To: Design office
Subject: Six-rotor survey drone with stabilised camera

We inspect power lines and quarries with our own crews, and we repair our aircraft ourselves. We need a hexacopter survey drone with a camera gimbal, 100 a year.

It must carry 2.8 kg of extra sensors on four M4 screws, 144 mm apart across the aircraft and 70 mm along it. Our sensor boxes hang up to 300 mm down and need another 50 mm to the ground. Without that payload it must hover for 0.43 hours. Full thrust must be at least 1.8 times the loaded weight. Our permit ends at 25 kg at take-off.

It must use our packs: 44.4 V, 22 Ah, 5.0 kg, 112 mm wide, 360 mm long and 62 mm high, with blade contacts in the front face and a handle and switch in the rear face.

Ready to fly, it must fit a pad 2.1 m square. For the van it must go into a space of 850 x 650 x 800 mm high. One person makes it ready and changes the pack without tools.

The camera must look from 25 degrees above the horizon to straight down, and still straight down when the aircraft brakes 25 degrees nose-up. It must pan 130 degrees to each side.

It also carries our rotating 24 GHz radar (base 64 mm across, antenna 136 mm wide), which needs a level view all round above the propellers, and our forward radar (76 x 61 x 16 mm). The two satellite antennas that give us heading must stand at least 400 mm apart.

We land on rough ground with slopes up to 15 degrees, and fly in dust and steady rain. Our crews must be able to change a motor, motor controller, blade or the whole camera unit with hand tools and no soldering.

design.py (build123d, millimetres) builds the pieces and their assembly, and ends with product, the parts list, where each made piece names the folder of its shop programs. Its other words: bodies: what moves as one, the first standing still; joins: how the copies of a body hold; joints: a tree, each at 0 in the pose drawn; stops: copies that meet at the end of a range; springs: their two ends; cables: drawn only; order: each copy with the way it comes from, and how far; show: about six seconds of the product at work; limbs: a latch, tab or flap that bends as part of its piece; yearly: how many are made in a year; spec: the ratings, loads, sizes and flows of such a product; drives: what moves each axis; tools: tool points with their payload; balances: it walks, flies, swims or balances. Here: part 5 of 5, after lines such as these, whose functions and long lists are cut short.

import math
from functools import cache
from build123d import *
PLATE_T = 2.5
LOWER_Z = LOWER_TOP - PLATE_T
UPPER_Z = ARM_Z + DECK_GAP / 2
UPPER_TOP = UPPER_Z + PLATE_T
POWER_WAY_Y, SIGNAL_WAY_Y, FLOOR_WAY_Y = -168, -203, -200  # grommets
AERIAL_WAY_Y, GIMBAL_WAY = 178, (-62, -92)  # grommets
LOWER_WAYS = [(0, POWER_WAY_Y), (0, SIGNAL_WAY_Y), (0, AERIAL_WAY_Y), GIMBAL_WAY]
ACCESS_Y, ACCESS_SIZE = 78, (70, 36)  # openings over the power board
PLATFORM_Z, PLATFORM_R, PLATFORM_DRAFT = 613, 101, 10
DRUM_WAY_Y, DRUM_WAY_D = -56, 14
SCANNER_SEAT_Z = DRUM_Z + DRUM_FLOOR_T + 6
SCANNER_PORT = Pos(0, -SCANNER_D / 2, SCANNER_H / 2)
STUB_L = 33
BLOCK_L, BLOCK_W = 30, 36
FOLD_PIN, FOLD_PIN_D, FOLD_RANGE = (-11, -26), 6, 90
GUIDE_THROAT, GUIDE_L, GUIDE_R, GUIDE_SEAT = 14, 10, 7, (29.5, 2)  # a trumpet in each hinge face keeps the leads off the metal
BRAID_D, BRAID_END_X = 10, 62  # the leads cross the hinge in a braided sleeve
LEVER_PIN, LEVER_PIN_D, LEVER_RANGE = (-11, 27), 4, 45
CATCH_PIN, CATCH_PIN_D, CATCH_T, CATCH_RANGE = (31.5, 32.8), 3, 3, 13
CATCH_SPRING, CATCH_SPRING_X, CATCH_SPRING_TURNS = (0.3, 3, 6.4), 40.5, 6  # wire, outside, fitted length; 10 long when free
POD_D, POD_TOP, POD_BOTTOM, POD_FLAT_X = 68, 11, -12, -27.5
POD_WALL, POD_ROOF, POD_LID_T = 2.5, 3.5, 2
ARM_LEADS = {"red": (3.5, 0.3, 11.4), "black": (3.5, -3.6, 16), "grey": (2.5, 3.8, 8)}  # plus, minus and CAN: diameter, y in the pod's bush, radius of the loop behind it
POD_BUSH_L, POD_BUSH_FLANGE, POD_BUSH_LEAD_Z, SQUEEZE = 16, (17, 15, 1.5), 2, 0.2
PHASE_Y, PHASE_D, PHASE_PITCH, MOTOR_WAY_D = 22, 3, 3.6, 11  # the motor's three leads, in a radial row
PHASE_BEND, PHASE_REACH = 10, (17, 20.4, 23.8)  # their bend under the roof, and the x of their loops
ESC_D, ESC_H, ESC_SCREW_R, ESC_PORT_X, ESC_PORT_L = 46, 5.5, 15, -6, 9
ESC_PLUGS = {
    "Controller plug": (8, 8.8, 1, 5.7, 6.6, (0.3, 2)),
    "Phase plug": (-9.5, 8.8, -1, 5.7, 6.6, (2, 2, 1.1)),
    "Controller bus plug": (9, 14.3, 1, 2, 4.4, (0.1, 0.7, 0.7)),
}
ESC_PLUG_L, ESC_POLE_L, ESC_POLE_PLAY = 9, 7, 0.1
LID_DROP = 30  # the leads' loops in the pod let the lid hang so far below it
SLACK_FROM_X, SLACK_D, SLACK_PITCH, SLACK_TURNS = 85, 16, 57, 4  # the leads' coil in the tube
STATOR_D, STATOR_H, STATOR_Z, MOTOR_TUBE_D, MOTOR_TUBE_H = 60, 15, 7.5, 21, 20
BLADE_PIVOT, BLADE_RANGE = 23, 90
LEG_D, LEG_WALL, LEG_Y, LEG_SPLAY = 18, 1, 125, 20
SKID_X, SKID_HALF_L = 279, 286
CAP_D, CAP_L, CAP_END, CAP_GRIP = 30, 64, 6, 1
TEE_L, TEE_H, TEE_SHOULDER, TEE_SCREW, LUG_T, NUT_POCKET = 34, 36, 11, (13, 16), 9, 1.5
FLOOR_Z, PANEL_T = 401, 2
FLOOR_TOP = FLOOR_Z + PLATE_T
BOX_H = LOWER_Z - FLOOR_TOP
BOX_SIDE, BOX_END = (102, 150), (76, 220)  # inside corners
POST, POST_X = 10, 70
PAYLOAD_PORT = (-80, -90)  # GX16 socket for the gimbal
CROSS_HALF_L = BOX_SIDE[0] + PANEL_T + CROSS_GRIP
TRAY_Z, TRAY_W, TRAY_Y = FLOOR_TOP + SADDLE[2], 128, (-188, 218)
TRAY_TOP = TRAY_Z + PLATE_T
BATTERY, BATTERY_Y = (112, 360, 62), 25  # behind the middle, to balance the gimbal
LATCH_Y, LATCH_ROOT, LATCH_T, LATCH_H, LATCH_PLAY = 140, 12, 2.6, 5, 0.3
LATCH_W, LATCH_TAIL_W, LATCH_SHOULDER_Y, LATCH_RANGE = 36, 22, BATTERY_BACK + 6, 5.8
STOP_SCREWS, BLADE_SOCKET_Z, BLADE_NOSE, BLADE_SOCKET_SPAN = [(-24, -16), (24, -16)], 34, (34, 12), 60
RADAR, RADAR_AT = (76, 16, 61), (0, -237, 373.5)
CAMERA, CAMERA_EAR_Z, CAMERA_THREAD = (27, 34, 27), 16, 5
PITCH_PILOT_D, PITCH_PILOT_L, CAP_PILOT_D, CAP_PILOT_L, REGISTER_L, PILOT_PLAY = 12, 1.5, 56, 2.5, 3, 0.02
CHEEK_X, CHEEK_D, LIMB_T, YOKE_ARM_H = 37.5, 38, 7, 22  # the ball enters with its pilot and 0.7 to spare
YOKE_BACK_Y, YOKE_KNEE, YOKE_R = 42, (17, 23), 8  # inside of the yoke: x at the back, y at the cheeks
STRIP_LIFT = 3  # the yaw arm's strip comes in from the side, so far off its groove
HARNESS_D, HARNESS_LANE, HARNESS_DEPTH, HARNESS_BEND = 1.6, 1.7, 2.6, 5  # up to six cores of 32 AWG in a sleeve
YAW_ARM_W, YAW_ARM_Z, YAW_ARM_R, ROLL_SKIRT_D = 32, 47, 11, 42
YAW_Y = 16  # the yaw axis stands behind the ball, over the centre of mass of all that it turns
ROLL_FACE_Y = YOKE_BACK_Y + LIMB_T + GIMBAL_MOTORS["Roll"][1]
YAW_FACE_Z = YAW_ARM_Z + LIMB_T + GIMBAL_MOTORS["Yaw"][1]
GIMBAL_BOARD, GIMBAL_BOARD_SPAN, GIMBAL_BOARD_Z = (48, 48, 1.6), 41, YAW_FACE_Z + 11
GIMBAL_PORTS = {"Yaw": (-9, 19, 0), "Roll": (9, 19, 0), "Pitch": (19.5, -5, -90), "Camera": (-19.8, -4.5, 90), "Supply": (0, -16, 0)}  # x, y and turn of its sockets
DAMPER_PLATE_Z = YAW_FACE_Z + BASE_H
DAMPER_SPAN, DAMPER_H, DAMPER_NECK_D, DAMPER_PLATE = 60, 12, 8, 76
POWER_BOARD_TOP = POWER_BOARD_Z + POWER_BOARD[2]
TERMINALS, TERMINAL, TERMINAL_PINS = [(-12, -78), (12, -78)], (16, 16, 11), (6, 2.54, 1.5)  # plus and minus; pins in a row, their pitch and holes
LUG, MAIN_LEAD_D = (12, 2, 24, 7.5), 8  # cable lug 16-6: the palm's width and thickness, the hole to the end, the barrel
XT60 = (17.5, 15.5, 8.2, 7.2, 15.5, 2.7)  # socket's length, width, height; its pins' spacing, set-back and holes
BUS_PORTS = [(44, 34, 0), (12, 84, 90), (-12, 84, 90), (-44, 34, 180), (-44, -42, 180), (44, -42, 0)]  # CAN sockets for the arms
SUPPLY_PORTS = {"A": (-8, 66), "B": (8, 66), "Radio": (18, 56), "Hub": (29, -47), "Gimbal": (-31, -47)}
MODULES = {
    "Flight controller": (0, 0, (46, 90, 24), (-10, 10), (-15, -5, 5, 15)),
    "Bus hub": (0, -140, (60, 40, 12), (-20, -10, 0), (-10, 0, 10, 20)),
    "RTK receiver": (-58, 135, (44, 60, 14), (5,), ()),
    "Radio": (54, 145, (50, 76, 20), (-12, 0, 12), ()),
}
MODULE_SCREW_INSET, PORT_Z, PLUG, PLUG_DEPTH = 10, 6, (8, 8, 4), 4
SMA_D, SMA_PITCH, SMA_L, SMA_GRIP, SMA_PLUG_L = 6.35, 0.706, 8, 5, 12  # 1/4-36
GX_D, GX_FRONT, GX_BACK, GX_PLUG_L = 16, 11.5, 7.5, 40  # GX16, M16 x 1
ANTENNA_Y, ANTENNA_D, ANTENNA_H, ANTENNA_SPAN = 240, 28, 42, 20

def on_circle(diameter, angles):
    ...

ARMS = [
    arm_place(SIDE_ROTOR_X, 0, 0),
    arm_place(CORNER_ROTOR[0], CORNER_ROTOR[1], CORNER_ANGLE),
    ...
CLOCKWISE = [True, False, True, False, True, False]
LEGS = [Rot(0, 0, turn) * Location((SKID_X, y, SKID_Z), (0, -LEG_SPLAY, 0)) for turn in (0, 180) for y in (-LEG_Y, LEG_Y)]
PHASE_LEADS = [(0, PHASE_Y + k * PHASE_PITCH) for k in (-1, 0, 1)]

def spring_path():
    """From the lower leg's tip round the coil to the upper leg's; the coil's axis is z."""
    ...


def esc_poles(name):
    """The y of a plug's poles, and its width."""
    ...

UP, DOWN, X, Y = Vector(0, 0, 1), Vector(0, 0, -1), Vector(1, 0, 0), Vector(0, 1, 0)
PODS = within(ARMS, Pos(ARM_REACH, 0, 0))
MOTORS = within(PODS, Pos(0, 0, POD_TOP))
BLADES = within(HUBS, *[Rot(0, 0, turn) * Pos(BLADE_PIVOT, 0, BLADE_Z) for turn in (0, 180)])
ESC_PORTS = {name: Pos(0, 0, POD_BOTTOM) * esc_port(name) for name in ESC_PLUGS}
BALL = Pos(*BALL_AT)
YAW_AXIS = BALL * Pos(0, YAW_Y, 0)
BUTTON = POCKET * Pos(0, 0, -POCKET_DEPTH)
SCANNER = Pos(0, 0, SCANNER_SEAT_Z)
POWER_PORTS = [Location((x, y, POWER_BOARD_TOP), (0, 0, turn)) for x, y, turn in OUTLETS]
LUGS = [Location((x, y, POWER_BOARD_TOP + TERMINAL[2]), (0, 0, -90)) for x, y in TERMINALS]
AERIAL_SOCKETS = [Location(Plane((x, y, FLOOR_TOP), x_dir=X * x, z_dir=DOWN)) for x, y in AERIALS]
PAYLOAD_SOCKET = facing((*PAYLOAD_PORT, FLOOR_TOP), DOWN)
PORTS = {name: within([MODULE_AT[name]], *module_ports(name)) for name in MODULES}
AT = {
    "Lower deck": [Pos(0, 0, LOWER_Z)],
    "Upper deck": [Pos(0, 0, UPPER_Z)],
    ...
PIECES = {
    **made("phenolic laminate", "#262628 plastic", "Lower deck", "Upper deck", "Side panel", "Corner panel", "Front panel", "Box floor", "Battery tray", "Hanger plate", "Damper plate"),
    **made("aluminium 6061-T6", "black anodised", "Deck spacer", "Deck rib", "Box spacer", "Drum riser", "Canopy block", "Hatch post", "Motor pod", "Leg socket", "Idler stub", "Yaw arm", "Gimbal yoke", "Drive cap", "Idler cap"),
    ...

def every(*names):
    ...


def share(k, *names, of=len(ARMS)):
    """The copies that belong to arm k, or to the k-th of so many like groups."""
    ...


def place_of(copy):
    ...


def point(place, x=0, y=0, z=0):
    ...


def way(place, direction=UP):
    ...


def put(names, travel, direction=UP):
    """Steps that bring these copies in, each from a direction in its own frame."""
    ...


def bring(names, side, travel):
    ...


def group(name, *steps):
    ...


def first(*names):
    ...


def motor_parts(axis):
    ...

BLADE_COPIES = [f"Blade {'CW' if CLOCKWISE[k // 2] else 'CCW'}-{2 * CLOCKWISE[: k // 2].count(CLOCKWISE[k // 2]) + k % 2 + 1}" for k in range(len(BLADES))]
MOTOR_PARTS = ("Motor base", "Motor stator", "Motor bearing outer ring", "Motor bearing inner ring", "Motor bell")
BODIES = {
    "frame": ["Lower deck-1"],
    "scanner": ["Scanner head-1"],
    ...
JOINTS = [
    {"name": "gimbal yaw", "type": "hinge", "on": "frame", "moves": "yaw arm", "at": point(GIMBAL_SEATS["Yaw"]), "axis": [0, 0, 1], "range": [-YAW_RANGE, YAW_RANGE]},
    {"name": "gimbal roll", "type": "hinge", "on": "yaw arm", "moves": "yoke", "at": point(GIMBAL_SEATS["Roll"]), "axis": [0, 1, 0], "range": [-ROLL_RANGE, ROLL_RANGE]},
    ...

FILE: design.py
DRIVES = [
    {"joint": "gimbal yaw", "by": ["Yaw motor base-1", "Yaw motor bell-1"], "rated": 0.06, "peak": 0.1, "speed": 90},
    {"joint": "gimbal roll", "by": ["Roll motor base-1", "Roll motor bell-1"], "rated": 0.04, "peak": 0.07, "speed": 90},
    {"joint": "gimbal pitch", "by": ["Pitch motor base-1", "Pitch motor bell-1"], "rated": 0.03, "peak": 0.045, "speed": 90},
    {"joint": "scan", "by": ["Scanner base-1", "Scanner head-1"], "rated": 0.03, "peak": 0.06, "speed": 5400},
]
# Every screw in a metal thread without a lock nut has medium thread locker, the thumb screws a nylon patch; it is not listed
JOINS = [
    ["Drum cover-1", "Drum base-1", "snap"],
    ["Drum grommet-1", "Drum base-1", "snap"],
    ["Canopy gasket-1", "Upper deck-1", "glue"],
    ["Drum gasket-1", "Canopy-1", "glue"],
    ["Hatch pad-1", "Hatch-1", "glue"],
    ["Button pocket-1", "Front panel-1", "glue"],
    ["Window-1", "Ball shell-1", "glue"],
    ["Roll skirt-1", "Yaw arm-1", "glue"],
    ["Harness bush-1", "Gimbal yoke-1", "glue"],
    ["Harness bush-2", "Yaw arm-1", "glue"],
    ["Idler bearing outer ring-1", "Idler cap-1", "glue"],
    ["Yoke strip-1", "Gimbal yoke-1", "glue"],
    ["Yaw strip-1", "Yaw arm-1", "glue"],
    *[[terminal, "Power board-1", "press"] for terminal in every("Main terminal")],
    *[[boot, terminal, "press"] for boot, terminal in zip(every("Terminal boot"), every("Main terminal"))],
    *[[cover, limb, "glue"] for cover, limb in zip(every("Gimbal cover"), ("Gimbal yoke-1", "Gimbal yoke-1", "Yaw arm-1"))],  # adhesive tape, peeled off to reach the screws
    *[[grommet, plate, "snap"] for grommet, plate in zip(every("Grommet"), ["Lower deck-1"] * len(LOWER_WAYS) + ["Upper deck-1", "Box floor-1"])],
    *[[grommet, "Battery stop-1", "snap"] for grommet in every("Socket grommet")],
    *[[damper, plate, "snap"] for damper in every("Damper") for plate in ("Damper plate-1", "Hanger plate-1")],
    *[[pad, other, "glue"] for pad in every("Controller pad") for other in ("Upper deck-1", "Flight controller-1")],
    *[[socket, "Power board-1", "solder"] for socket in every("Arm socket")],
    *[[plug, socket, "press"] for plug, socket in zip(every("Arm plug"), every("Arm socket"))],  # held by their sprung contacts and pulled by hand
    *[[plug, f"{name}-1", "press"] for plug, name in zip(every("Signal plug"), [name for name in MODULES for _ in PORTS[name]] + ["Scanner base"])],  # latched
]
for k in range(len(LEGS)):
    n, skid = k + 1, f"Skid-{k // 2 + 1}"
    JOINS += [[f"{fitting}-{n}", f"Leg-{n}", "clamp"] for fitting in ("Leg socket", "Leg clamp", "Skid tee")]
    JOINS += [[f"Skid tee-{n}", skid, "clamp"], [f"Skid cap-{n}", skid, "press"]]


def ready_to_fold(k):
    """The catch is pressed, the lever is up, and both blades lie along the arm."""
    return {f"catch {k + 1}": CATCH_RANGE, f"lock {k + 1}": LEVER_RANGE, f"blade fold {k + 1}a": BLADE_RANGE, f"blade fold {k + 1}b": -BLADE_RANGE}


STOPS, SPRINGS, ARM_STEPS, PROPELLER_STEPS = [], [], [], []
for k, arm in enumerate(ARMS):
    n, side, outward = k + 1, way(arm, Y), way(arm, X)
    (lever_pin, roller_pin), (lever_clip, roller_clip) = share(k, "Lever pin"), share(k, "Lever clip")
    base, sleeve, lever, catch, pod, arm_tube = share(k, "Hinge base", "Hinge sleeve", "Lock lever", "Safety catch", "Motor pod", "Arm tube")
    (base_guide, sleeve_guide), plugs = share(k, "Cable guide"), share(k, *ESC_PLUGS)
    BODIES[f"arm {n}"] = share(k, "Hinge sleeve", "Hinge bush", "Arm tube", "Clamp screw", "Rivet", "Rivet mandrel", "Motor pod", "Pod cable bush", "Pod lid", "Lid screw", "Speed controller", "Controller screw", "Motor base", "Motor stator", "Motor bearing outer ring", "Motor screw")
    BODIES[f"arm {n}"] += share(k, "Lock screw", "Phase seal") + [sleeve_guide, *plugs]
    BODIES[f"lever {n}"] = share(k, "Lock lever", "Lever pad", "Lock roller", "Catch pin", "Catch spring") + [roller_pin, roller_clip]
    BODIES[f"catch {n}"] = [catch]
    BODIES[f"propeller {n}"] = share(k, "Motor bell", "Motor bearing inner ring", "Propeller hub", "Hub plate", "Hub screw", "Blade bolt", "Blade bush", "Blade washer", "Blade spring")
    JOINTS += [
        {"name": f"lock {n}", "type": "hinge", "on": "frame", "moves": f"lever {n}", "at": point(arm, LEVER_PIN[0], 0, LEVER_PIN[1]), "axis": way(arm, -Y), "range": [0, LEVER_RANGE], "after": {f"catch {n}": CATCH_RANGE}, "holds_by": [catch, sleeve]},
        {"name": f"catch {n}", "type": "hinge", "on": f"lever {n}", "moves": f"catch {n}", "at": point(arm, CATCH_PIN[0], 0, CATCH_PIN[1]), "axis": side, "range": [0, CATCH_RANGE]},
        {"name": f"fold {n}", "type": "hinge", "on": "frame", "moves": f"arm {n}", "at": point(arm, FOLD_PIN[0], 0, FOLD_PIN[1]), "axis": side, "range": [0, FOLD_RANGE], "after": ready_to_fold(k), "holds_by": [f"Lock roller-{n}", f"Lock screw-{n}"]},  # spread; folded, it hangs by its weight
        {"name": f"rotor {n}", "type": "hinge", "on": f"arm {n}", "moves": f"propeller {n}", "at": point(MOTORS[k]), "axis": [0, 0, -1 if CLOCKWISE[k] else 1]},
    ]
    DRIVES += [{"joint": f"rotor {n}", "by": [f"Motor base-{n}", f"Motor bell-{n}"], "rated": 1.0, "peak": 1.8, "speed": 36000}]  # 65 N of thrust at 6000 rpm, which asks 1.55 N m
    STOPS += [
        {"joint": f"lock {n}", "at": 0, "between": [f"Lever pad-{n}", arm_tube]},
        {"joint": f"lock {n}", "at": LEVER_RANGE, "between": [lever, base]},
        {"joint": f"catch {n}", "at": 0, "between": [catch, lever]},
        *[{"joint": f"fold {n}", "at": angle, "between": [sleeve, base]} for angle in (0, FOLD_RANGE)],
    ]
    for j, letter in ((2 * k, "a"), (2 * k + 1, "b")):
        BODIES[f"blade {n}{letter}"] = [BLADE_COPIES[j]]
        JOINTS += [{"name": f"blade fold {n}{letter}", "type": "hinge", "on": f"propeller {n}", "moves": f"blade {n}{letter}", "at": point(BLADES[j]), "axis": [0, 0, 1], "range": [-BLADE_RANGE, BLADE_RANGE], "holds_by": [f"Blade spring-{j + 1}", BLADE_COPIES[j]]}]
        STOPS += [{"joint": f"blade fold {n}{letter}", "at": angle, "between": [BLADE_COPIES[j], f"Propeller hub-{n}"]} for angle in (-BLADE_RANGE, BLADE_RANGE)]
    legs = spring_path()[0]
    SPRINGS += [{"copy": f"Lever spring-{n}", "from": ["frame", point(AT["Lever spring"][k], *(legs[0] @ 0))], "to": [f"lever {n}", point(AT["Lever spring"][k], *(legs[-1] @ 1))]}]
    SPRINGS += [{"copy": f"Catch spring-{n}", "from": [f"lever {n}", point(AT["Catch spring"][k])], "to": [f"catch {n}", point(AT["Catch spring"][k], 0, 0, CATCH_SPRING[2])]}]
    JOINS += [[sleeve, arm_tube, "clamp"], [pod, arm_tube, "clamp"], [f"Lever pad-{n}", lever, "glue"], [f"Pod cable bush-{n}", pod, "press"], *[[bush, sleeve, "press"] for bush in share(k, "Hinge bush")]]
    JOINS += [[base_guide, base, "glue"], [sleeve_guide, sleeve, "glue"], [f"Root grip-{n}", base, "press"], [f"Phase seal-{n}", pod, "press"], [f"Catch pin-{n}", lever, "press"]]
    JOINS += [[plug, f"Speed controller-{n}", "snap"] for plug in plugs]
    ARM_STEPS += [
        *group(f"arm {n}", first(pod), put(share(k, "Phase seal"), 10), bring(share(k, *MOTOR_PARTS), UP, 40), put(share(k, "Motor screw"), 30),
               put([arm_tube], 50, DOWN), put([sleeve], 60, -X), put(share(k, "Rivet", "Rivet mandrel"), 12), put(share(k, "Clamp screw"), 25), put(share(k, "Hinge bush"), 20), put([sleeve_guide], 15), put(share(k, "Lock screw"), 20)),
        *put([base_guide], 15), *bring([f"@arm {n}"], outward, 30), *put(share(k, "Fold pin"), 35), *put(share(k, "Fold clip"), 12, -X),
        *group(f"spring {n}", first(f"Lever spring-{n}"), put(share(k, "Spring arbor"), 8)), *bring([f"@spring {n}"], UP, 25),
        *group(f"lever {n}", first(lever), put(share(k, "Lever pad"), 5, DOWN), bring(share(k, "Lock roller"), DOWN, 15), put([roller_pin], 25), put([roller_clip], 14, -X)),
        *bring([f"@lever {n}"], UP, 25), *put([lever_pin], 30), *put([lever_clip], 14, -X),
        *put(share(k, "Catch spring"), 10),
        {"put": [catch], "turn": {"at": point(arm, CATCH_PIN[0], 0, CATCH_PIN[1]), "axis": side, "angle": CATCH_RANGE}, "from": way(arm, UP.rotate(Axis.Y, CATCH_RANGE - 3)), "travel": 22},
        *put(share(k, "Catch pin"), 16),
        # The leads are threaded from the root with bare contacts, drawn wet through the pod's bush, and clicked into their plugs
        *put(share(k, "Root grip"), 10), {"put": share(k, "Pod cable bush"), "path": [way(arm, X * (POD_BUSH_L + 2)), way(arm, DOWN * LID_DROP)]},
        # All three plugs go in while the lid hangs on its leads
        *group(f"pod lid {n}", first(f"Pod lid-{n}"), put(share(k, "Speed controller"), 20), put(share(k, "Controller screw"), 10), *[put([plug], 10, X) for plug in plugs]),
        *bring([f"@pod lid {n}"], DOWN, LID_DROP), *put(share(k, "Lid screw"), 20),
    ]
    # Blades are paired within 0.05 g, and each propeller is balanced on a mandrel before it goes on its motor
    PROPELLER_STEPS += [
        *group(f"propeller {n}", first(f"Propeller hub-{n}"), put(share(k, "Blade washer"), 10), put(BLADE_COPIES[2 * k : 2 * k + 2], 20), put(share(k, "Blade bush"), 12), put(share(k, "Blade spring"), 10),
               put(share(k, "Hub plate"), 10), put(share(k, "Blade bolt"), 20)),
        *bring([f"@propeller {n}"], UP, 10), *put(share(k, "Hub screw"), 30),
    ]

LEG_STEPS = []
for k, leg in enumerate(LEGS):
    LEG_STEPS += put(share(k, "Leg", of=4), 150, DOWN) + put(share(k, "Socket pinch screw", "Leg clamp screw", of=4), 20)
    LEG_STEPS += [{"put": [nut], "path": [way(place_of(nut), UP * 8), way(leg, X * 20)]} for nut in share(k, "Leg clamp nut", of=4)]
for k in range(2):
    LEG_STEPS += [
        *group(f"skid {k + 1}", first(f"Skid-{k + 1}"), *[bring([f"Skid tee-{2 * k + j + 1}"], way(LEGS[2 * k + j], Y * (2 * j - 1)), SKID_HALF_L - LEG_Y + TEE_L) for j in (0, 1)], put(share(k, "Skid cap", of=2), CAP_L, DOWN)),
        *bring([f"@skid {k + 1}"], way(LEGS[2 * k], DOWN), 40), *put(share(k, "Tee screw", of=2), 20), *put(share(k, "Tee nut", of=2), 12),
    ]

ORDER = [
    *first("Lower deck-1"),
    *put(every("Grommet")[:-2], 10),
    *put("Hinge base", 60), *put("Lower deck screw", 15),
    *put("Deck spacer", 50), *bring(every("Deck rib"), UP, 50), *put("Lower spacer screw", 15),
    *put("Canopy block", 20), *put("Canopy block screw", 15),
    *put("Leg socket", 30, DOWN), *put("Socket screw", 60),
    *put("Box spacer", 20, DOWN), *put("Hatch post", 20, DOWN), *put("Box top screw", 60),
    *put("Board standoff", 50), *put("Board foot screw", 12),
    *group("power board", first("Power board-1"), put(every("Arm socket", "Main terminal"), 12)),
    *bring(["@power board"], UP, 50), *put("Board screw", 45),
    # From here to the floor's screws the aircraft lies on its back, and the panels stand in their slots
    *bring(every("Side panel"), DOWN, BOX_H + 10),
    *group("battery stop", first("Battery stop-1"), put("Socket grommet", 8), put("Socket sleeve", 8), put("Battery socket", 30, -Y), put("Battery socket screw", 20)),
    *group("tray", first("Battery tray-1"), bring(every("Battery rail"), UP, 10), put("Rail screw", 12), put("Tray saddle", 10, DOWN), put("Battery hoop", 10), put("Hoop screw", 70), bring(["@battery stop"], UP, 10), put("Stop screw", 60), put("Stop nut", 10),
           put("Cross tube", 2 * CROSS_HALF_L), *[bring([f"Leg clamp-{k + 1}"], X if k < 2 else -X, 25) for k in range(len(LEGS))]),
    *bring(["@tray"], DOWN, BOX_H + 10),
    *LEG_STEPS, *put("Cross nut", 8), *put("Cross bolt", 30),
    *group("front panel", first("Front panel-1"), put("Button pocket", 10, DOWN), bring(every("Arming switch", "Arming button"), -Y, 55), put("Arming switch nut", 25, DOWN), put("Radar bracket", 10, -Y), put("Bracket screw", 20),
           put(every("Corner panel")[2:], 10, -X)),
    *bring(every("Corner panel")[:2], DOWN, BOX_H + 10),
    {"put": ["@front panel"], "path": [[0, 0, -2 * PLATE_T - 1], [0, -45, 0], [0, 0, -BOX_H]]},
    *group("floor", first("Box floor-1"), put(every("Grommet")[-1:], 10), put("Hanger standoff", 10, DOWN), put("Standoff screw", 10), put("Battery latch", 10), put("Latch screw", 12),
           put("Aerial socket", 15, DOWN), put("Aerial nut", 12), put("Payload socket", 15, DOWN), put("Payload nut", 12)),
    {"put": ["@floor"], "path": [[0, 0, -80], [0, 400, 0]]},
    *put("Floor screw", 15), *put("Saddle screw", 15),
    *ARM_STEPS, *put("Arm plug", 9, X), *put("Main lug", 10), *put("Terminal screw", 15), *put("Terminal boot", 25),
    *group("upper deck", first("Upper deck-1"), put(every("Grommet")[-2:-1], 10), put("Controller pad", 10), put(every(*MODULES, "Antenna"), 30), put("Module screw", 10), put(every("Signal plug")[:-1], 6, -Y), put("Coax plug", 7),
           put("Drum riser", 60), put("Riser screw", 15), put("Canopy gasket", 60)),
    *bring(["@upper deck"], UP, 20), *put("Upper deck screw", 60), *put("Upper spacer screw", 60),
    *group("drive cap", first("Drive cap-1"), bring(motor_parts("Pitch"), X, 20), put("Pitch bell screw", 12), put("Camera", 20, -X), put("Camera screw", 40)),
    *group("idler cap", first("Idler cap-1"), bring(every("Idler bearing outer ring", "Idler bearing inner ring"), X, 18)),
    *group("ball", first("Ball shell-1"), put("Window", 8), bring(["@drive cap"], X, 45), bring(["@idler cap"], -X, 10), put("Ball screw", 25)),
    # Each strip goes on over its harnesses. The ball enters off centre and slides onto the motor's pilot; the stub then follows from outside
    *group("yoke", first("Gimbal yoke-1"), put(["Harness bush-1"], 8, DOWN), bring(motor_parts("Roll"), Y, 10), put("Roll bell screw", 70), put("Yoke strip", 10, (-X - Y).normalized()),
           [{"put": ["@ball"], "path": [[-PITCH_PILOT_L - 0.3, 0, 0], [0, -70, 0]]}], put("Pitch stator screw", 15), put("Idler stub", 20, DOWN), put("Idler screw", 15), put("Pitch stop screw", 15), put(every("Gimbal cover")[:2], 8)),
    *group("damper plates", first("Damper plate-1"), put("Damper", 10)),
    *group("gimbal", first("Yaw arm-1"), put("Roll skirt", 10), put(["Harness bush-2"], 8, DOWN), bring(motor_parts("Yaw"), UP, 10), put("Yaw bell screw", 40), bring(["@yoke"], -Y, 90), put("Roll stator screw", 15), put(every("Gimbal cover")[2:], 8),
           [{"put": ["Yaw strip-1"], "path": [[0, 0.2 - STRIP_LIFT, 0.2 - STRIP_LIFT], [60, 0, 0]]}],
           put("Gimbal base", 25), put("Yaw stator screw", 35), put("Gimbal board", 25), put("Gimbal board screw", 25), bring(["@damper plates"], UP, 15), put("Damper plate screw", 25), put("Hanger plate", 10),
           put("Drop post", 25, DOWN), put("Drop post screw", 10), put("Drop washer", 40), put("Drop washer screw", 10)),
    *bring(["@gimbal"], DOWN, 70), *put("Hanger screw", 12), *put("Payload plug", 15), *put("Aerial", 10),
    *put("Front radar", 30, -Y), *put("Radar screw", 12),
    *put("Canopy", 130), *put("Canopy screw", 15),
    *put("Drum gasket", 30), *put("Drum base", 30), *put("Drum screw", 30), *put("Drum grommet", 10),
    *bring(every("Scanner base", "Scanner head"), UP, 20), *put("Scanner screw", 12), *put(every("Signal plug")[-1:], 6, -Y),
    *group("drum", first("Drum cover-1"), put("Drum lid", 10), put("Drum lid screw", 10)), *bring(["@drum"], UP, 75),
    *PROPELLER_STEPS,
    *put("Battery", BATTERY[1] + 40, Y),
    *group("hatch", first("Hatch-1"), put("Hatch pad", 10, DOWN)),
    {"put": ["@hatch"], "path": [[0, 8, 0], [0, 0, -3], [0, 80, 0]]}, *put("Thumb screw", 15),
]


def cable(d, finish, *stations):
    """Stations: body, frame, a point and the direction there in that frame."""
    return {"d": d, "finish": f"{finish} rubber", "through": [[body, point(frame, *spot), way(frame, Vector(heading).normalized())] for body, frame, spot, heading in stations]}


def fixed(spot, heading):
    return "frame", Pos(), spot, heading


def leaving(port):
    return "frame", port, (0, -PLUG_DEPTH, 0), -Y


def entering(port):
    return "frame", port, (0, -PLUG_DEPTH, 0), Y


def coax(plug, heading):
    return "frame", plug, (0, 0, SMA_PLUG_L), heading


def payload_socket(x, y, heading):
    return "frame", PAYLOAD_SOCKET, (x, y, -GX_BACK), heading


def payload_rise(x, y):
    """From the back of the payload socket up through the lower deck."""
    return [payload_socket(x, y, DOWN), fixed((GIMBAL_WAY[0] + x, GIMBAL_WAY[1] - y, LOWER_Z), UP)]


def payload_lead(x):
    """From between the damper plates, in a slack loop, into the payload plug."""
    between = DAMPER_PLATE_Z + PLATE_T + DAMPER_H / 2
    return [("frame", YAW_AXIS, (x, -5, between), Y), ("frame", YAW_AXIS, (x, DAMPER_PLATE / 2, between), Y),
            fixed((PAYLOAD_PORT[0] + 20, PAYLOAD_PORT[1] - 12 + x, FLOOR_TOP - GX_PLUG_L - 20), (-1, 0.6, 0)), ("frame", PAYLOAD_SOCKET, (0, -x, GX_PLUG_L), DOWN)]


def service_loop():
    """One turn under the canopy's roof, so that the canopy can be lifted and set down with the scanner's lead through it."""
    for k in range(4):
        (x, y), = on_circle(50, [90 * k])
        yield fixed((x - 25, y - 92, UPPER_TOP + 24 + 4 * k), (-y, x, 2.5))


def supply(name, heading=UP):
    return fixed((*SUPPLY_PORTS[name], POWER_BOARD_TOP + 4), heading)


def slack(phase):
    """A loose coil in the arm's tube gives 70 mm, of which the fold draws 45."""
    for k in range(3 * SLACK_TURNS + 1):
        (y, z), = on_circle(SLACK_D, [phase + 120 * k])
        yield (SLACK_FROM_X + k * SLACK_PITCH / 3, y, z), (SLACK_PITCH / (2 * math.pi), -z, y)


def plug_backs(name):
    """Where the leads leave a plug on the controller, from -y to +y in the pod."""
    return sorted(tuple((ESC_PORTS[name] * Pos(ESC_PLUG_L, y, 0)).position) for y in esc_poles(name)[0])


def supply_loop(y, radius, end):
    """Through the pod's bush, over the sockets, and round to the left into a plug."""
    wall, (x, end_y, end_z) = POD_FLAT_X + POD_WALL, end
    yield from (((along, y, POD_BUSH_LEAD_Z), X) for along in (wall - POD_BUSH_L, wall + POD_BUSH_FLANGE[2]))
    for angle, fall, slope in ((-150, 0, 0), (-90, 0, 0), (0, 0.2, 0.9)):
        (dx, dy), = on_circle(2 * radius, [angle])
        yield (x + dx, end_y - radius + dy, POD_BUSH_LEAD_Z + fall * (end_z - POD_BUSH_LEAD_Z)), (-dy, dx, slope * (end_z - POD_BUSH_LEAD_Z) / 2)
    yield end, -X


def phase_loop(y, reach, end):
    """Down from the stator through the seal, and round to the right, under the supply leads, into the plug."""
    roof, ((dx, dz),) = POD_TOP - POD_ROOF, on_circle(2 * PHASE_BEND, [75])
    return [((0, y, POD_TOP + STATOR_Z - 1.8), DOWN), ((0, y, roof), DOWN), ((PHASE_BEND - dx, y, roof - dz), (dz, 0, -dx)),
            ((reach, (y + end[1]) / 2 + 1, POD_BOTTOM + ESC_H + PHASE_D / 2), -Y), (end, -X)]


def over_hinge(k, y, z):
    """From the grip in the block through both guides into the tube."""
    stations = [("frame", -STUB_L - BLOCK_L), ("frame", -GUIDE_L), (f"arm {k + 1}", GUIDE_L), (f"arm {k + 1}", BRAID_END_X)]
    return [(body, ARMS[k], (x, y, z), X) for body, x in stations]


def gimbal_socket(name, aside, heading):
    x, y, _ = GIMBAL_PORTS[name]
    return "frame", YAW_AXIS, (x + aside, y, GIMBAL_BOARD_Z + GIMBAL_BOARD[2] + 4), heading


# Rails. 44.4 V (50.4 full): battery, its 200 A fuse, switch and protection > 200 A blade socket > 6 AWG pair > lugs on 250 A terminals > shunts on the power board; 42 A hovering, 85 A at rated torque, 180 A for seconds.
#   Six 40 A fuses > XT60 > 14 AWG pairs through the arms > 40 A speed controllers (14 A rated, 30 A peak) > three phase leads each. Commands reach them on the CAN pair beside the power leads.
#   Supply, CAN and motor each end at the controller in one keyed, latching plug; the arm's leads are gripped at the root and at the pod.
# Four converters, each behind its own fuse. Two of 5 V: cables A (with the current and voltage signals) and B (with the motors' CAN) > flight controller > RTK receiver > two antennas by coax.
#   One of 12 V for the radio alone, which has two aerials by coax. One of 12 V for the rest: a 2 A fuse > bus hub > scanner and front radar; a 3 A fuse > payload socket > gimbal board, on three contacts a pole.
#   The payload socket also carries CAN and the camera's Ethernet, both to the hub; the hub passes the video to the radio. One plug and four screws free the gimbal.
#   The gimbal board's three bridges drive the yaw, roll and pitch motors and read their encoders; one harness for each passes the hollow shafts, one more feeds the camera through a 0.5 A fuse
#   and reads its inertial sensor, and one takes the camera's video to the payload plug. The harnesses' JST SH contacts go into their plugs after threading.
# Stop: the arming button and the remote stop command disarm the flight controller, which stops all six controllers; the battery's switch cuts every drive. There are no brakes.
CABLES = []
for k, arm in enumerate(ARMS):
    moving, outlet = f"arm {k + 1}", POWER_PORTS[k]
    bus = Location((*BUS_PORTS[k][:2], POWER_BOARD_TOP), (0, 0, BUS_PORTS[k][2]))
    starts = [(outlet, (XT60[0] - 5, XT60[3] / 2, XT60[2] / 2)), (outlet, (XT60[0] - 5, -XT60[3] / 2, XT60[2] / 2)), (bus, (2.5, 0, 2))]
    ends = plug_backs("Controller plug") + plug_backs("Controller bus plug")[1:2]
    for phase, (colour, (d, lane, radius)), (port, spot), end in zip((-30, -150, 90), ARM_LEADS.items(), starts, ends):
        (y, z), = on_circle(BRAID_D - 5, [phase])
        clear = [("frame", Pos(), (math.copysign(62, BUS_PORTS[k][0]), -58, POWER_BOARD_TOP + 6), -Y)] if port is bus and k > 3 else []
        CABLES += [cable(d, colour, ("frame", port, spot, X), *clear, *over_hinge(k, y, z), *[(moving, arm, *station) for station in slack(phase)],
                         *[(moving, PODS[k], *station) for station in supply_loop(lane, radius, end)])]
    CABLES += [cable(BRAID_D, "black", *over_hinge(k, 0, 0))]
    for (_, y), reach, end in zip(PHASE_LEADS, PHASE_REACH, reversed(plug_backs("Phase plug"))):
        CABLES += [cable(PHASE_D, "blue", *[(moving, PODS[k], *station) for station in phase_loop(y, reach, end)])]
for side, colour, lug in zip((-1, 1), ("red", "black"), LUGS):
    x, rise = side * (MAIN_LEAD_D / 2 + 0.3), POWER_BOARD_TOP + TERMINAL[2] + LUG[3] / 2
    CABLES += [cable(MAIN_LEAD_D, colour, fixed((x, POWER_WAY_Y - 1, TRAY_TOP + BLADE_SOCKET_Z + 14), UP), fixed((x, POWER_WAY_Y - 1, LOWER_Z), UP), fixed((x, POWER_WAY_Y + 28, rise), Y), ("frame", lug, (LUG[2], 0, LUG[3] / 2), -X))]
to_hub, to_button, to_rtk, rail_a, rail_b, to_radio = PORTS["Flight controller"]
hub_video, hub_gimbal, hub_radar, hub_controller, hub_scanner, hub_supply, hub_radio = PORTS["Bus hub"]
(rtk_controller,) = PORTS["RTK receiver"]
radio_controller, radio_video, radio_supply = PORTS["Radio"]
rtk_front, rtk_rear, *radio_coax, antenna_front, antenna_rear = AT["Coax plug"]
OVER_DECK = UPPER_TOP + PORT_Z
CABLES += [
    cable(3, "black", leaving(to_hub), entering(hub_controller)),
    cable(3, "black", leaving(to_rtk), entering(rtk_controller)),
    cable(3, "black", leaving(to_radio), entering(radio_controller)),
    *[cable(3, "red", supply(name), fixed((x, ACCESS_Y - 4, UPPER_Z - 2), UP), entering(port)) for name, x, port in (("A", -5, rail_a), ("B", 5, rail_b))],
    cable(3, "red", supply("Radio"), fixed((22, ACCESS_Y - 10, UPPER_TOP), UP), fixed((48, ACCESS_Y - 4, OVER_DECK + 12), X), entering(radio_supply)),
    cable(3, "blue", leaving(hub_radio), fixed((32, -ACCESS_Y + 14, OVER_DECK), Y), fixed((32, ACCESS_Y - 26, OVER_DECK), Y), entering(radio_video)),
    cable(3, "red", supply("Hub"), fixed((16, -ACCESS_Y, UPPER_Z - 2), UP), entering(hub_supply)),
    cable(2.5, "black", coax(rtk_rear, UP), fixed((-50, ANTENNA_Y - 16, OVER_DECK), Y), coax(antenna_rear, DOWN)),
    cable(2.5, "black", coax(rtk_front, UP), fixed((-72, 0, OVER_DECK), -Y), fixed((-50, -ANTENNA_Y + 16, OVER_DECK), -Y), coax(antenna_front, DOWN)),
    *[cable(2.5, "black", coax(plug, UP), fixed((20 + 4 * side, AERIAL_WAY_Y + 42 + 4 * side, OVER_DECK + 6), -X), fixed((3 * side, AERIAL_WAY_Y + 12, UPPER_Z), DOWN), fixed((3 * side, AERIAL_WAY_Y, LOWER_Z), DOWN),
            fixed((30 * side, AERIAL_WAY_Y, LOWER_Z - 14), X * side), fixed((POST_X * side, AERIAL_WAY_Y, LOWER_Z - 35), DOWN), fixed((POST_X * side, AERIAL_WAY_Y, TRAY_Z), DOWN), ("frame", socket, (SMA_PLUG_L + 3, 0, -5), -X))
      for side, plug, socket in zip((-1, 1), radio_coax, AERIAL_SOCKETS)],
    cable(3, "black", leaving(hub_scanner), *service_loop(), fixed((0, DRUM_WAY_Y, PLATFORM_Z - 2), UP), fixed((0, DRUM_WAY_Y, SCANNER_SEAT_Z), UP), entering(SCANNER * SCANNER_PORT)),
    cable(3.4, "red", *payload_rise(2.5, -2), fixed((GIMBAL_WAY[0] + 18, GIMBAL_WAY[1] + 22, POWER_BOARD_TOP + 24), (1, 1, 0)), supply("Gimbal", DOWN)),
    *[cable(3, colour, *payload_rise(x, y), fixed((GIMBAL_WAY[0] + 8 + x, -130, UPPER_Z - 10), -Y), fixed((-46 + x, -172 - y, UPPER_TOP), (0.3, -0.4, 1)), fixed((-30, -180 - y, OVER_DECK + 3), X), entering(port))
      for colour, x, y, port in (("black", -2.5, 2, hub_gimbal), ("blue", -2.5, -2, hub_video))],
    cable(3.4, "black", gimbal_socket("Supply", 1.5, UP), *payload_lead(1.5)),
    cable(2.5, "black", fixed((1, RADAR_AT[1] + RADAR[1] / 2, FLOOR_Z - 6.5), Y), fixed((1, FLOOR_WAY_Y - 9, FLOOR_Z - 6.5), Y), fixed((1, FLOOR_WAY_Y - 1, FLOOR_Z + 1.5), UP), fixed((0, SIGNAL_WAY_Y, LOWER_Z), UP), fixed((0, SIGNAL_WAY_Y, UPPER_TOP), UP),
          fixed((0, SIGNAL_WAY_Y + 13, UPPER_TOP + 12), Y), entering(hub_radar)),
    cable(2, "black", ("frame", BUTTON, (0, 0, -23), DOWN), ("frame", BUTTON, (0, 7, -30), Y), fixed((28, -190, 492), (-1, -1, 0.3)), fixed((5, SIGNAL_WAY_Y, LOWER_Z), UP), fixed((5, SIGNAL_WAY_Y, UPPER_TOP), UP),
          fixed((9, SIGNAL_WAY_Y + 20, UPPER_TOP + 18), Y), fixed((10, -110, UPPER_TOP + 18), Y), entering(to_button)),
]


def over_board(x, y, name):
    """Up through the gimbal board, and over to a socket."""
    toward, top = Vector(GIMBAL_PORTS[name][:2]), GIMBAL_BOARD_Z + GIMBAL_BOARD[2]
    return [("frame", YAW_AXIS, (x, y, top + 2), UP), ("frame", YAW_AXIS, (toward.X / 2, toward.Y / 2, top + 10), toward), gimbal_socket(name, 0, DOWN)]

def gimbal_run(lane, start, depth=HARNESS_DEPTH, ahead=0):
    """From the roll axis along the yaw arm's groove and through the yaw motor's shaft."""
    y, z = ROLL_FACE_Y + depth, YAW_ARM_Z + depth
    run = [((lane, y - HARNESS_BEND, 0), Y), ((lane, y, HARNESS_BEND), UP), ((lane, y, YAW_ARM_Z - YAW_ARM_R), UP), ((lane, ROLL_FACE_Y - YAW_ARM_R, z), -Y), ((lane, YAW_Y + HARNESS_BEND, z), -Y), ((lane, YAW_Y - ahead, z + HARNESS_BEND + ahead), UP)]
    return [("yaw arm", BALL, spot, heading) for spot, heading in run[start:]] + [("frame", YAW_AXIS, (lane, -ahead, YAW_FACE_Z), UP)]


def yoke_run(lane, start):
    """From the pitch axis along the yoke's groove into the roll motor's shaft."""
    x, y = CHEEK_X + HARNESS_DEPTH, YOKE_BACK_Y + HARNESS_DEPTH
    run = [((x - HARNESS_BEND, 0, lane), X), ((x, HARNESS_BEND, lane), Y), ((x, YOKE_KNEE[1] - 4, lane), Y), ((YOKE_KNEE[0] - 4, y, lane), -X), ((HARNESS_BEND, y, lane), -X), ((0, y + HARNESS_BEND, lane), Y)]
    run[3:3] = [(((CHEEK_X + YOKE_KNEE[0]) / 2 + 0.7 * HARNESS_DEPTH, (YOKE_KNEE[1] + YOKE_BACK_Y) / 2 + 0.7 * HARNESS_DEPTH, lane), (-1, 1, 0))]
    return [("yoke", BALL, spot, heading) for spot, heading in run[start:]]


CABLES += [
    cable(HARNESS_D, "black", ("ball", BALL, (CAMERA[0] / 2, 0, HARNESS_LANE), X), *yoke_run(HARNESS_LANE, 0), *gimbal_run(-HARNESS_LANE, 0), *over_board(-HARNESS_LANE, 0, "Camera")),
    cable(HARNESS_D, "blue", ("ball", BALL, (CAMERA[0] / 2, 0, 0), X), *yoke_run(0, 0), *gimbal_run(0, 0, 0.9, HARNESS_LANE), ("frame", YAW_AXIS, (0, -HARNESS_LANE, GIMBAL_BOARD_Z + 3), UP),
          ("frame", YAW_AXIS, (-2, -13, DAMPER_PLATE_Z), UP), *payload_lead(-2)),
    cable(HARNESS_D, "grey", *yoke_run(-HARNESS_LANE, 1), *gimbal_run(HARNESS_LANE, 0), *over_board(HARNESS_LANE, 0, "Pitch")),
    cable(HARNESS_D, "grey", *gimbal_run(0, 1), *over_board(0, 0, "Roll")),
    cable(HARNESS_D, "grey", ("frame", YAW_AXIS, (0, 3.4, YAW_FACE_Z), UP), *over_board(-1, 2, "Yaw")),
]


def spin(turns):
    return {f"rotor {k + 1}": 360 * turns for k in range(len(ARMS))} | {"scan": 180 * turns}


product = {
    "name": "Hexacopter survey drone with gimbal",
    "yearly": 100,
    "pieces": PIECES,
    "bodies": BODIES,
    "joins": JOINS,
    "joints": JOINTS,
    "stops": STOPS,
    "springs": SPRINGS,
    "limbs": [{"name": "battery latch", "of": "Battery latch-1", "box": [[-LATCH_W, LATCH_Y + LATCH_ROOT + 2, -LATCH_H], [LATCH_W, BOX_END[1], 2 * LATCH_H]],
               "at": [0, LATCH_Y + LATCH_ROOT + 2, TRAY_TOP - LATCH_PLAY - LATCH_T / 2], "axis": [-1, 0, 0], "range": [0, LATCH_RANGE]}],
    "drives": DRIVES,
    "tools": [{"on": "Box floor-1", "at": [0, 0, FLOOR_Z], "payload_kg": 2.8}],  # between the four payload holes
    "balances": True,
    "cables": CABLES,
    "order": ORDER,
    "show": [
        {"move": {f"catch {k + 1}": CATCH_RANGE for k in range(len(ARMS))}, "seconds": 0.2},
        {"move": {joint: angle for k in range(len(ARMS)) for joint, angle in ready_to_fold(k).items()}, "seconds": 0.5},
        {"move": {f"fold {k + 1}": FOLD_RANGE for k in range(len(ARMS))}, "seconds": 0.8},
        {"move": {f"fold {k + 1}": 0 for k in range(len(ARMS))}, "seconds": 0.8},
        {"move": {joint: 0 for k in range(len(ARMS)) for joint in ready_to_fold(k) if "catch" not in joint}, "seconds": 0.5},
        {"move": {f"catch {k + 1}": 0 for k in range(len(ARMS))}, "seconds": 0.2},
        {"move": {**spin(2), "gimbal pitch": -45, "gimbal yaw": 70}, "seconds": 1.2, "steady": True},
        {"move": {**spin(5), "gimbal pitch": -90, "gimbal yaw": -90, "gimbal roll": 25}, "seconds": 1.5, "steady": True},
        {"move": {**spin(8), "gimbal pitch": 0, "gimbal yaw": 0, "gimbal roll": 0}, "seconds": 1.5, "steady": True},
    ],
    "spec": {"grams": 14200, "volts": 44.4, "watts": 1900, "run_hours": 0.43, "loads": [{"joint": "fold 1", "newton_metres": 30}]},
}
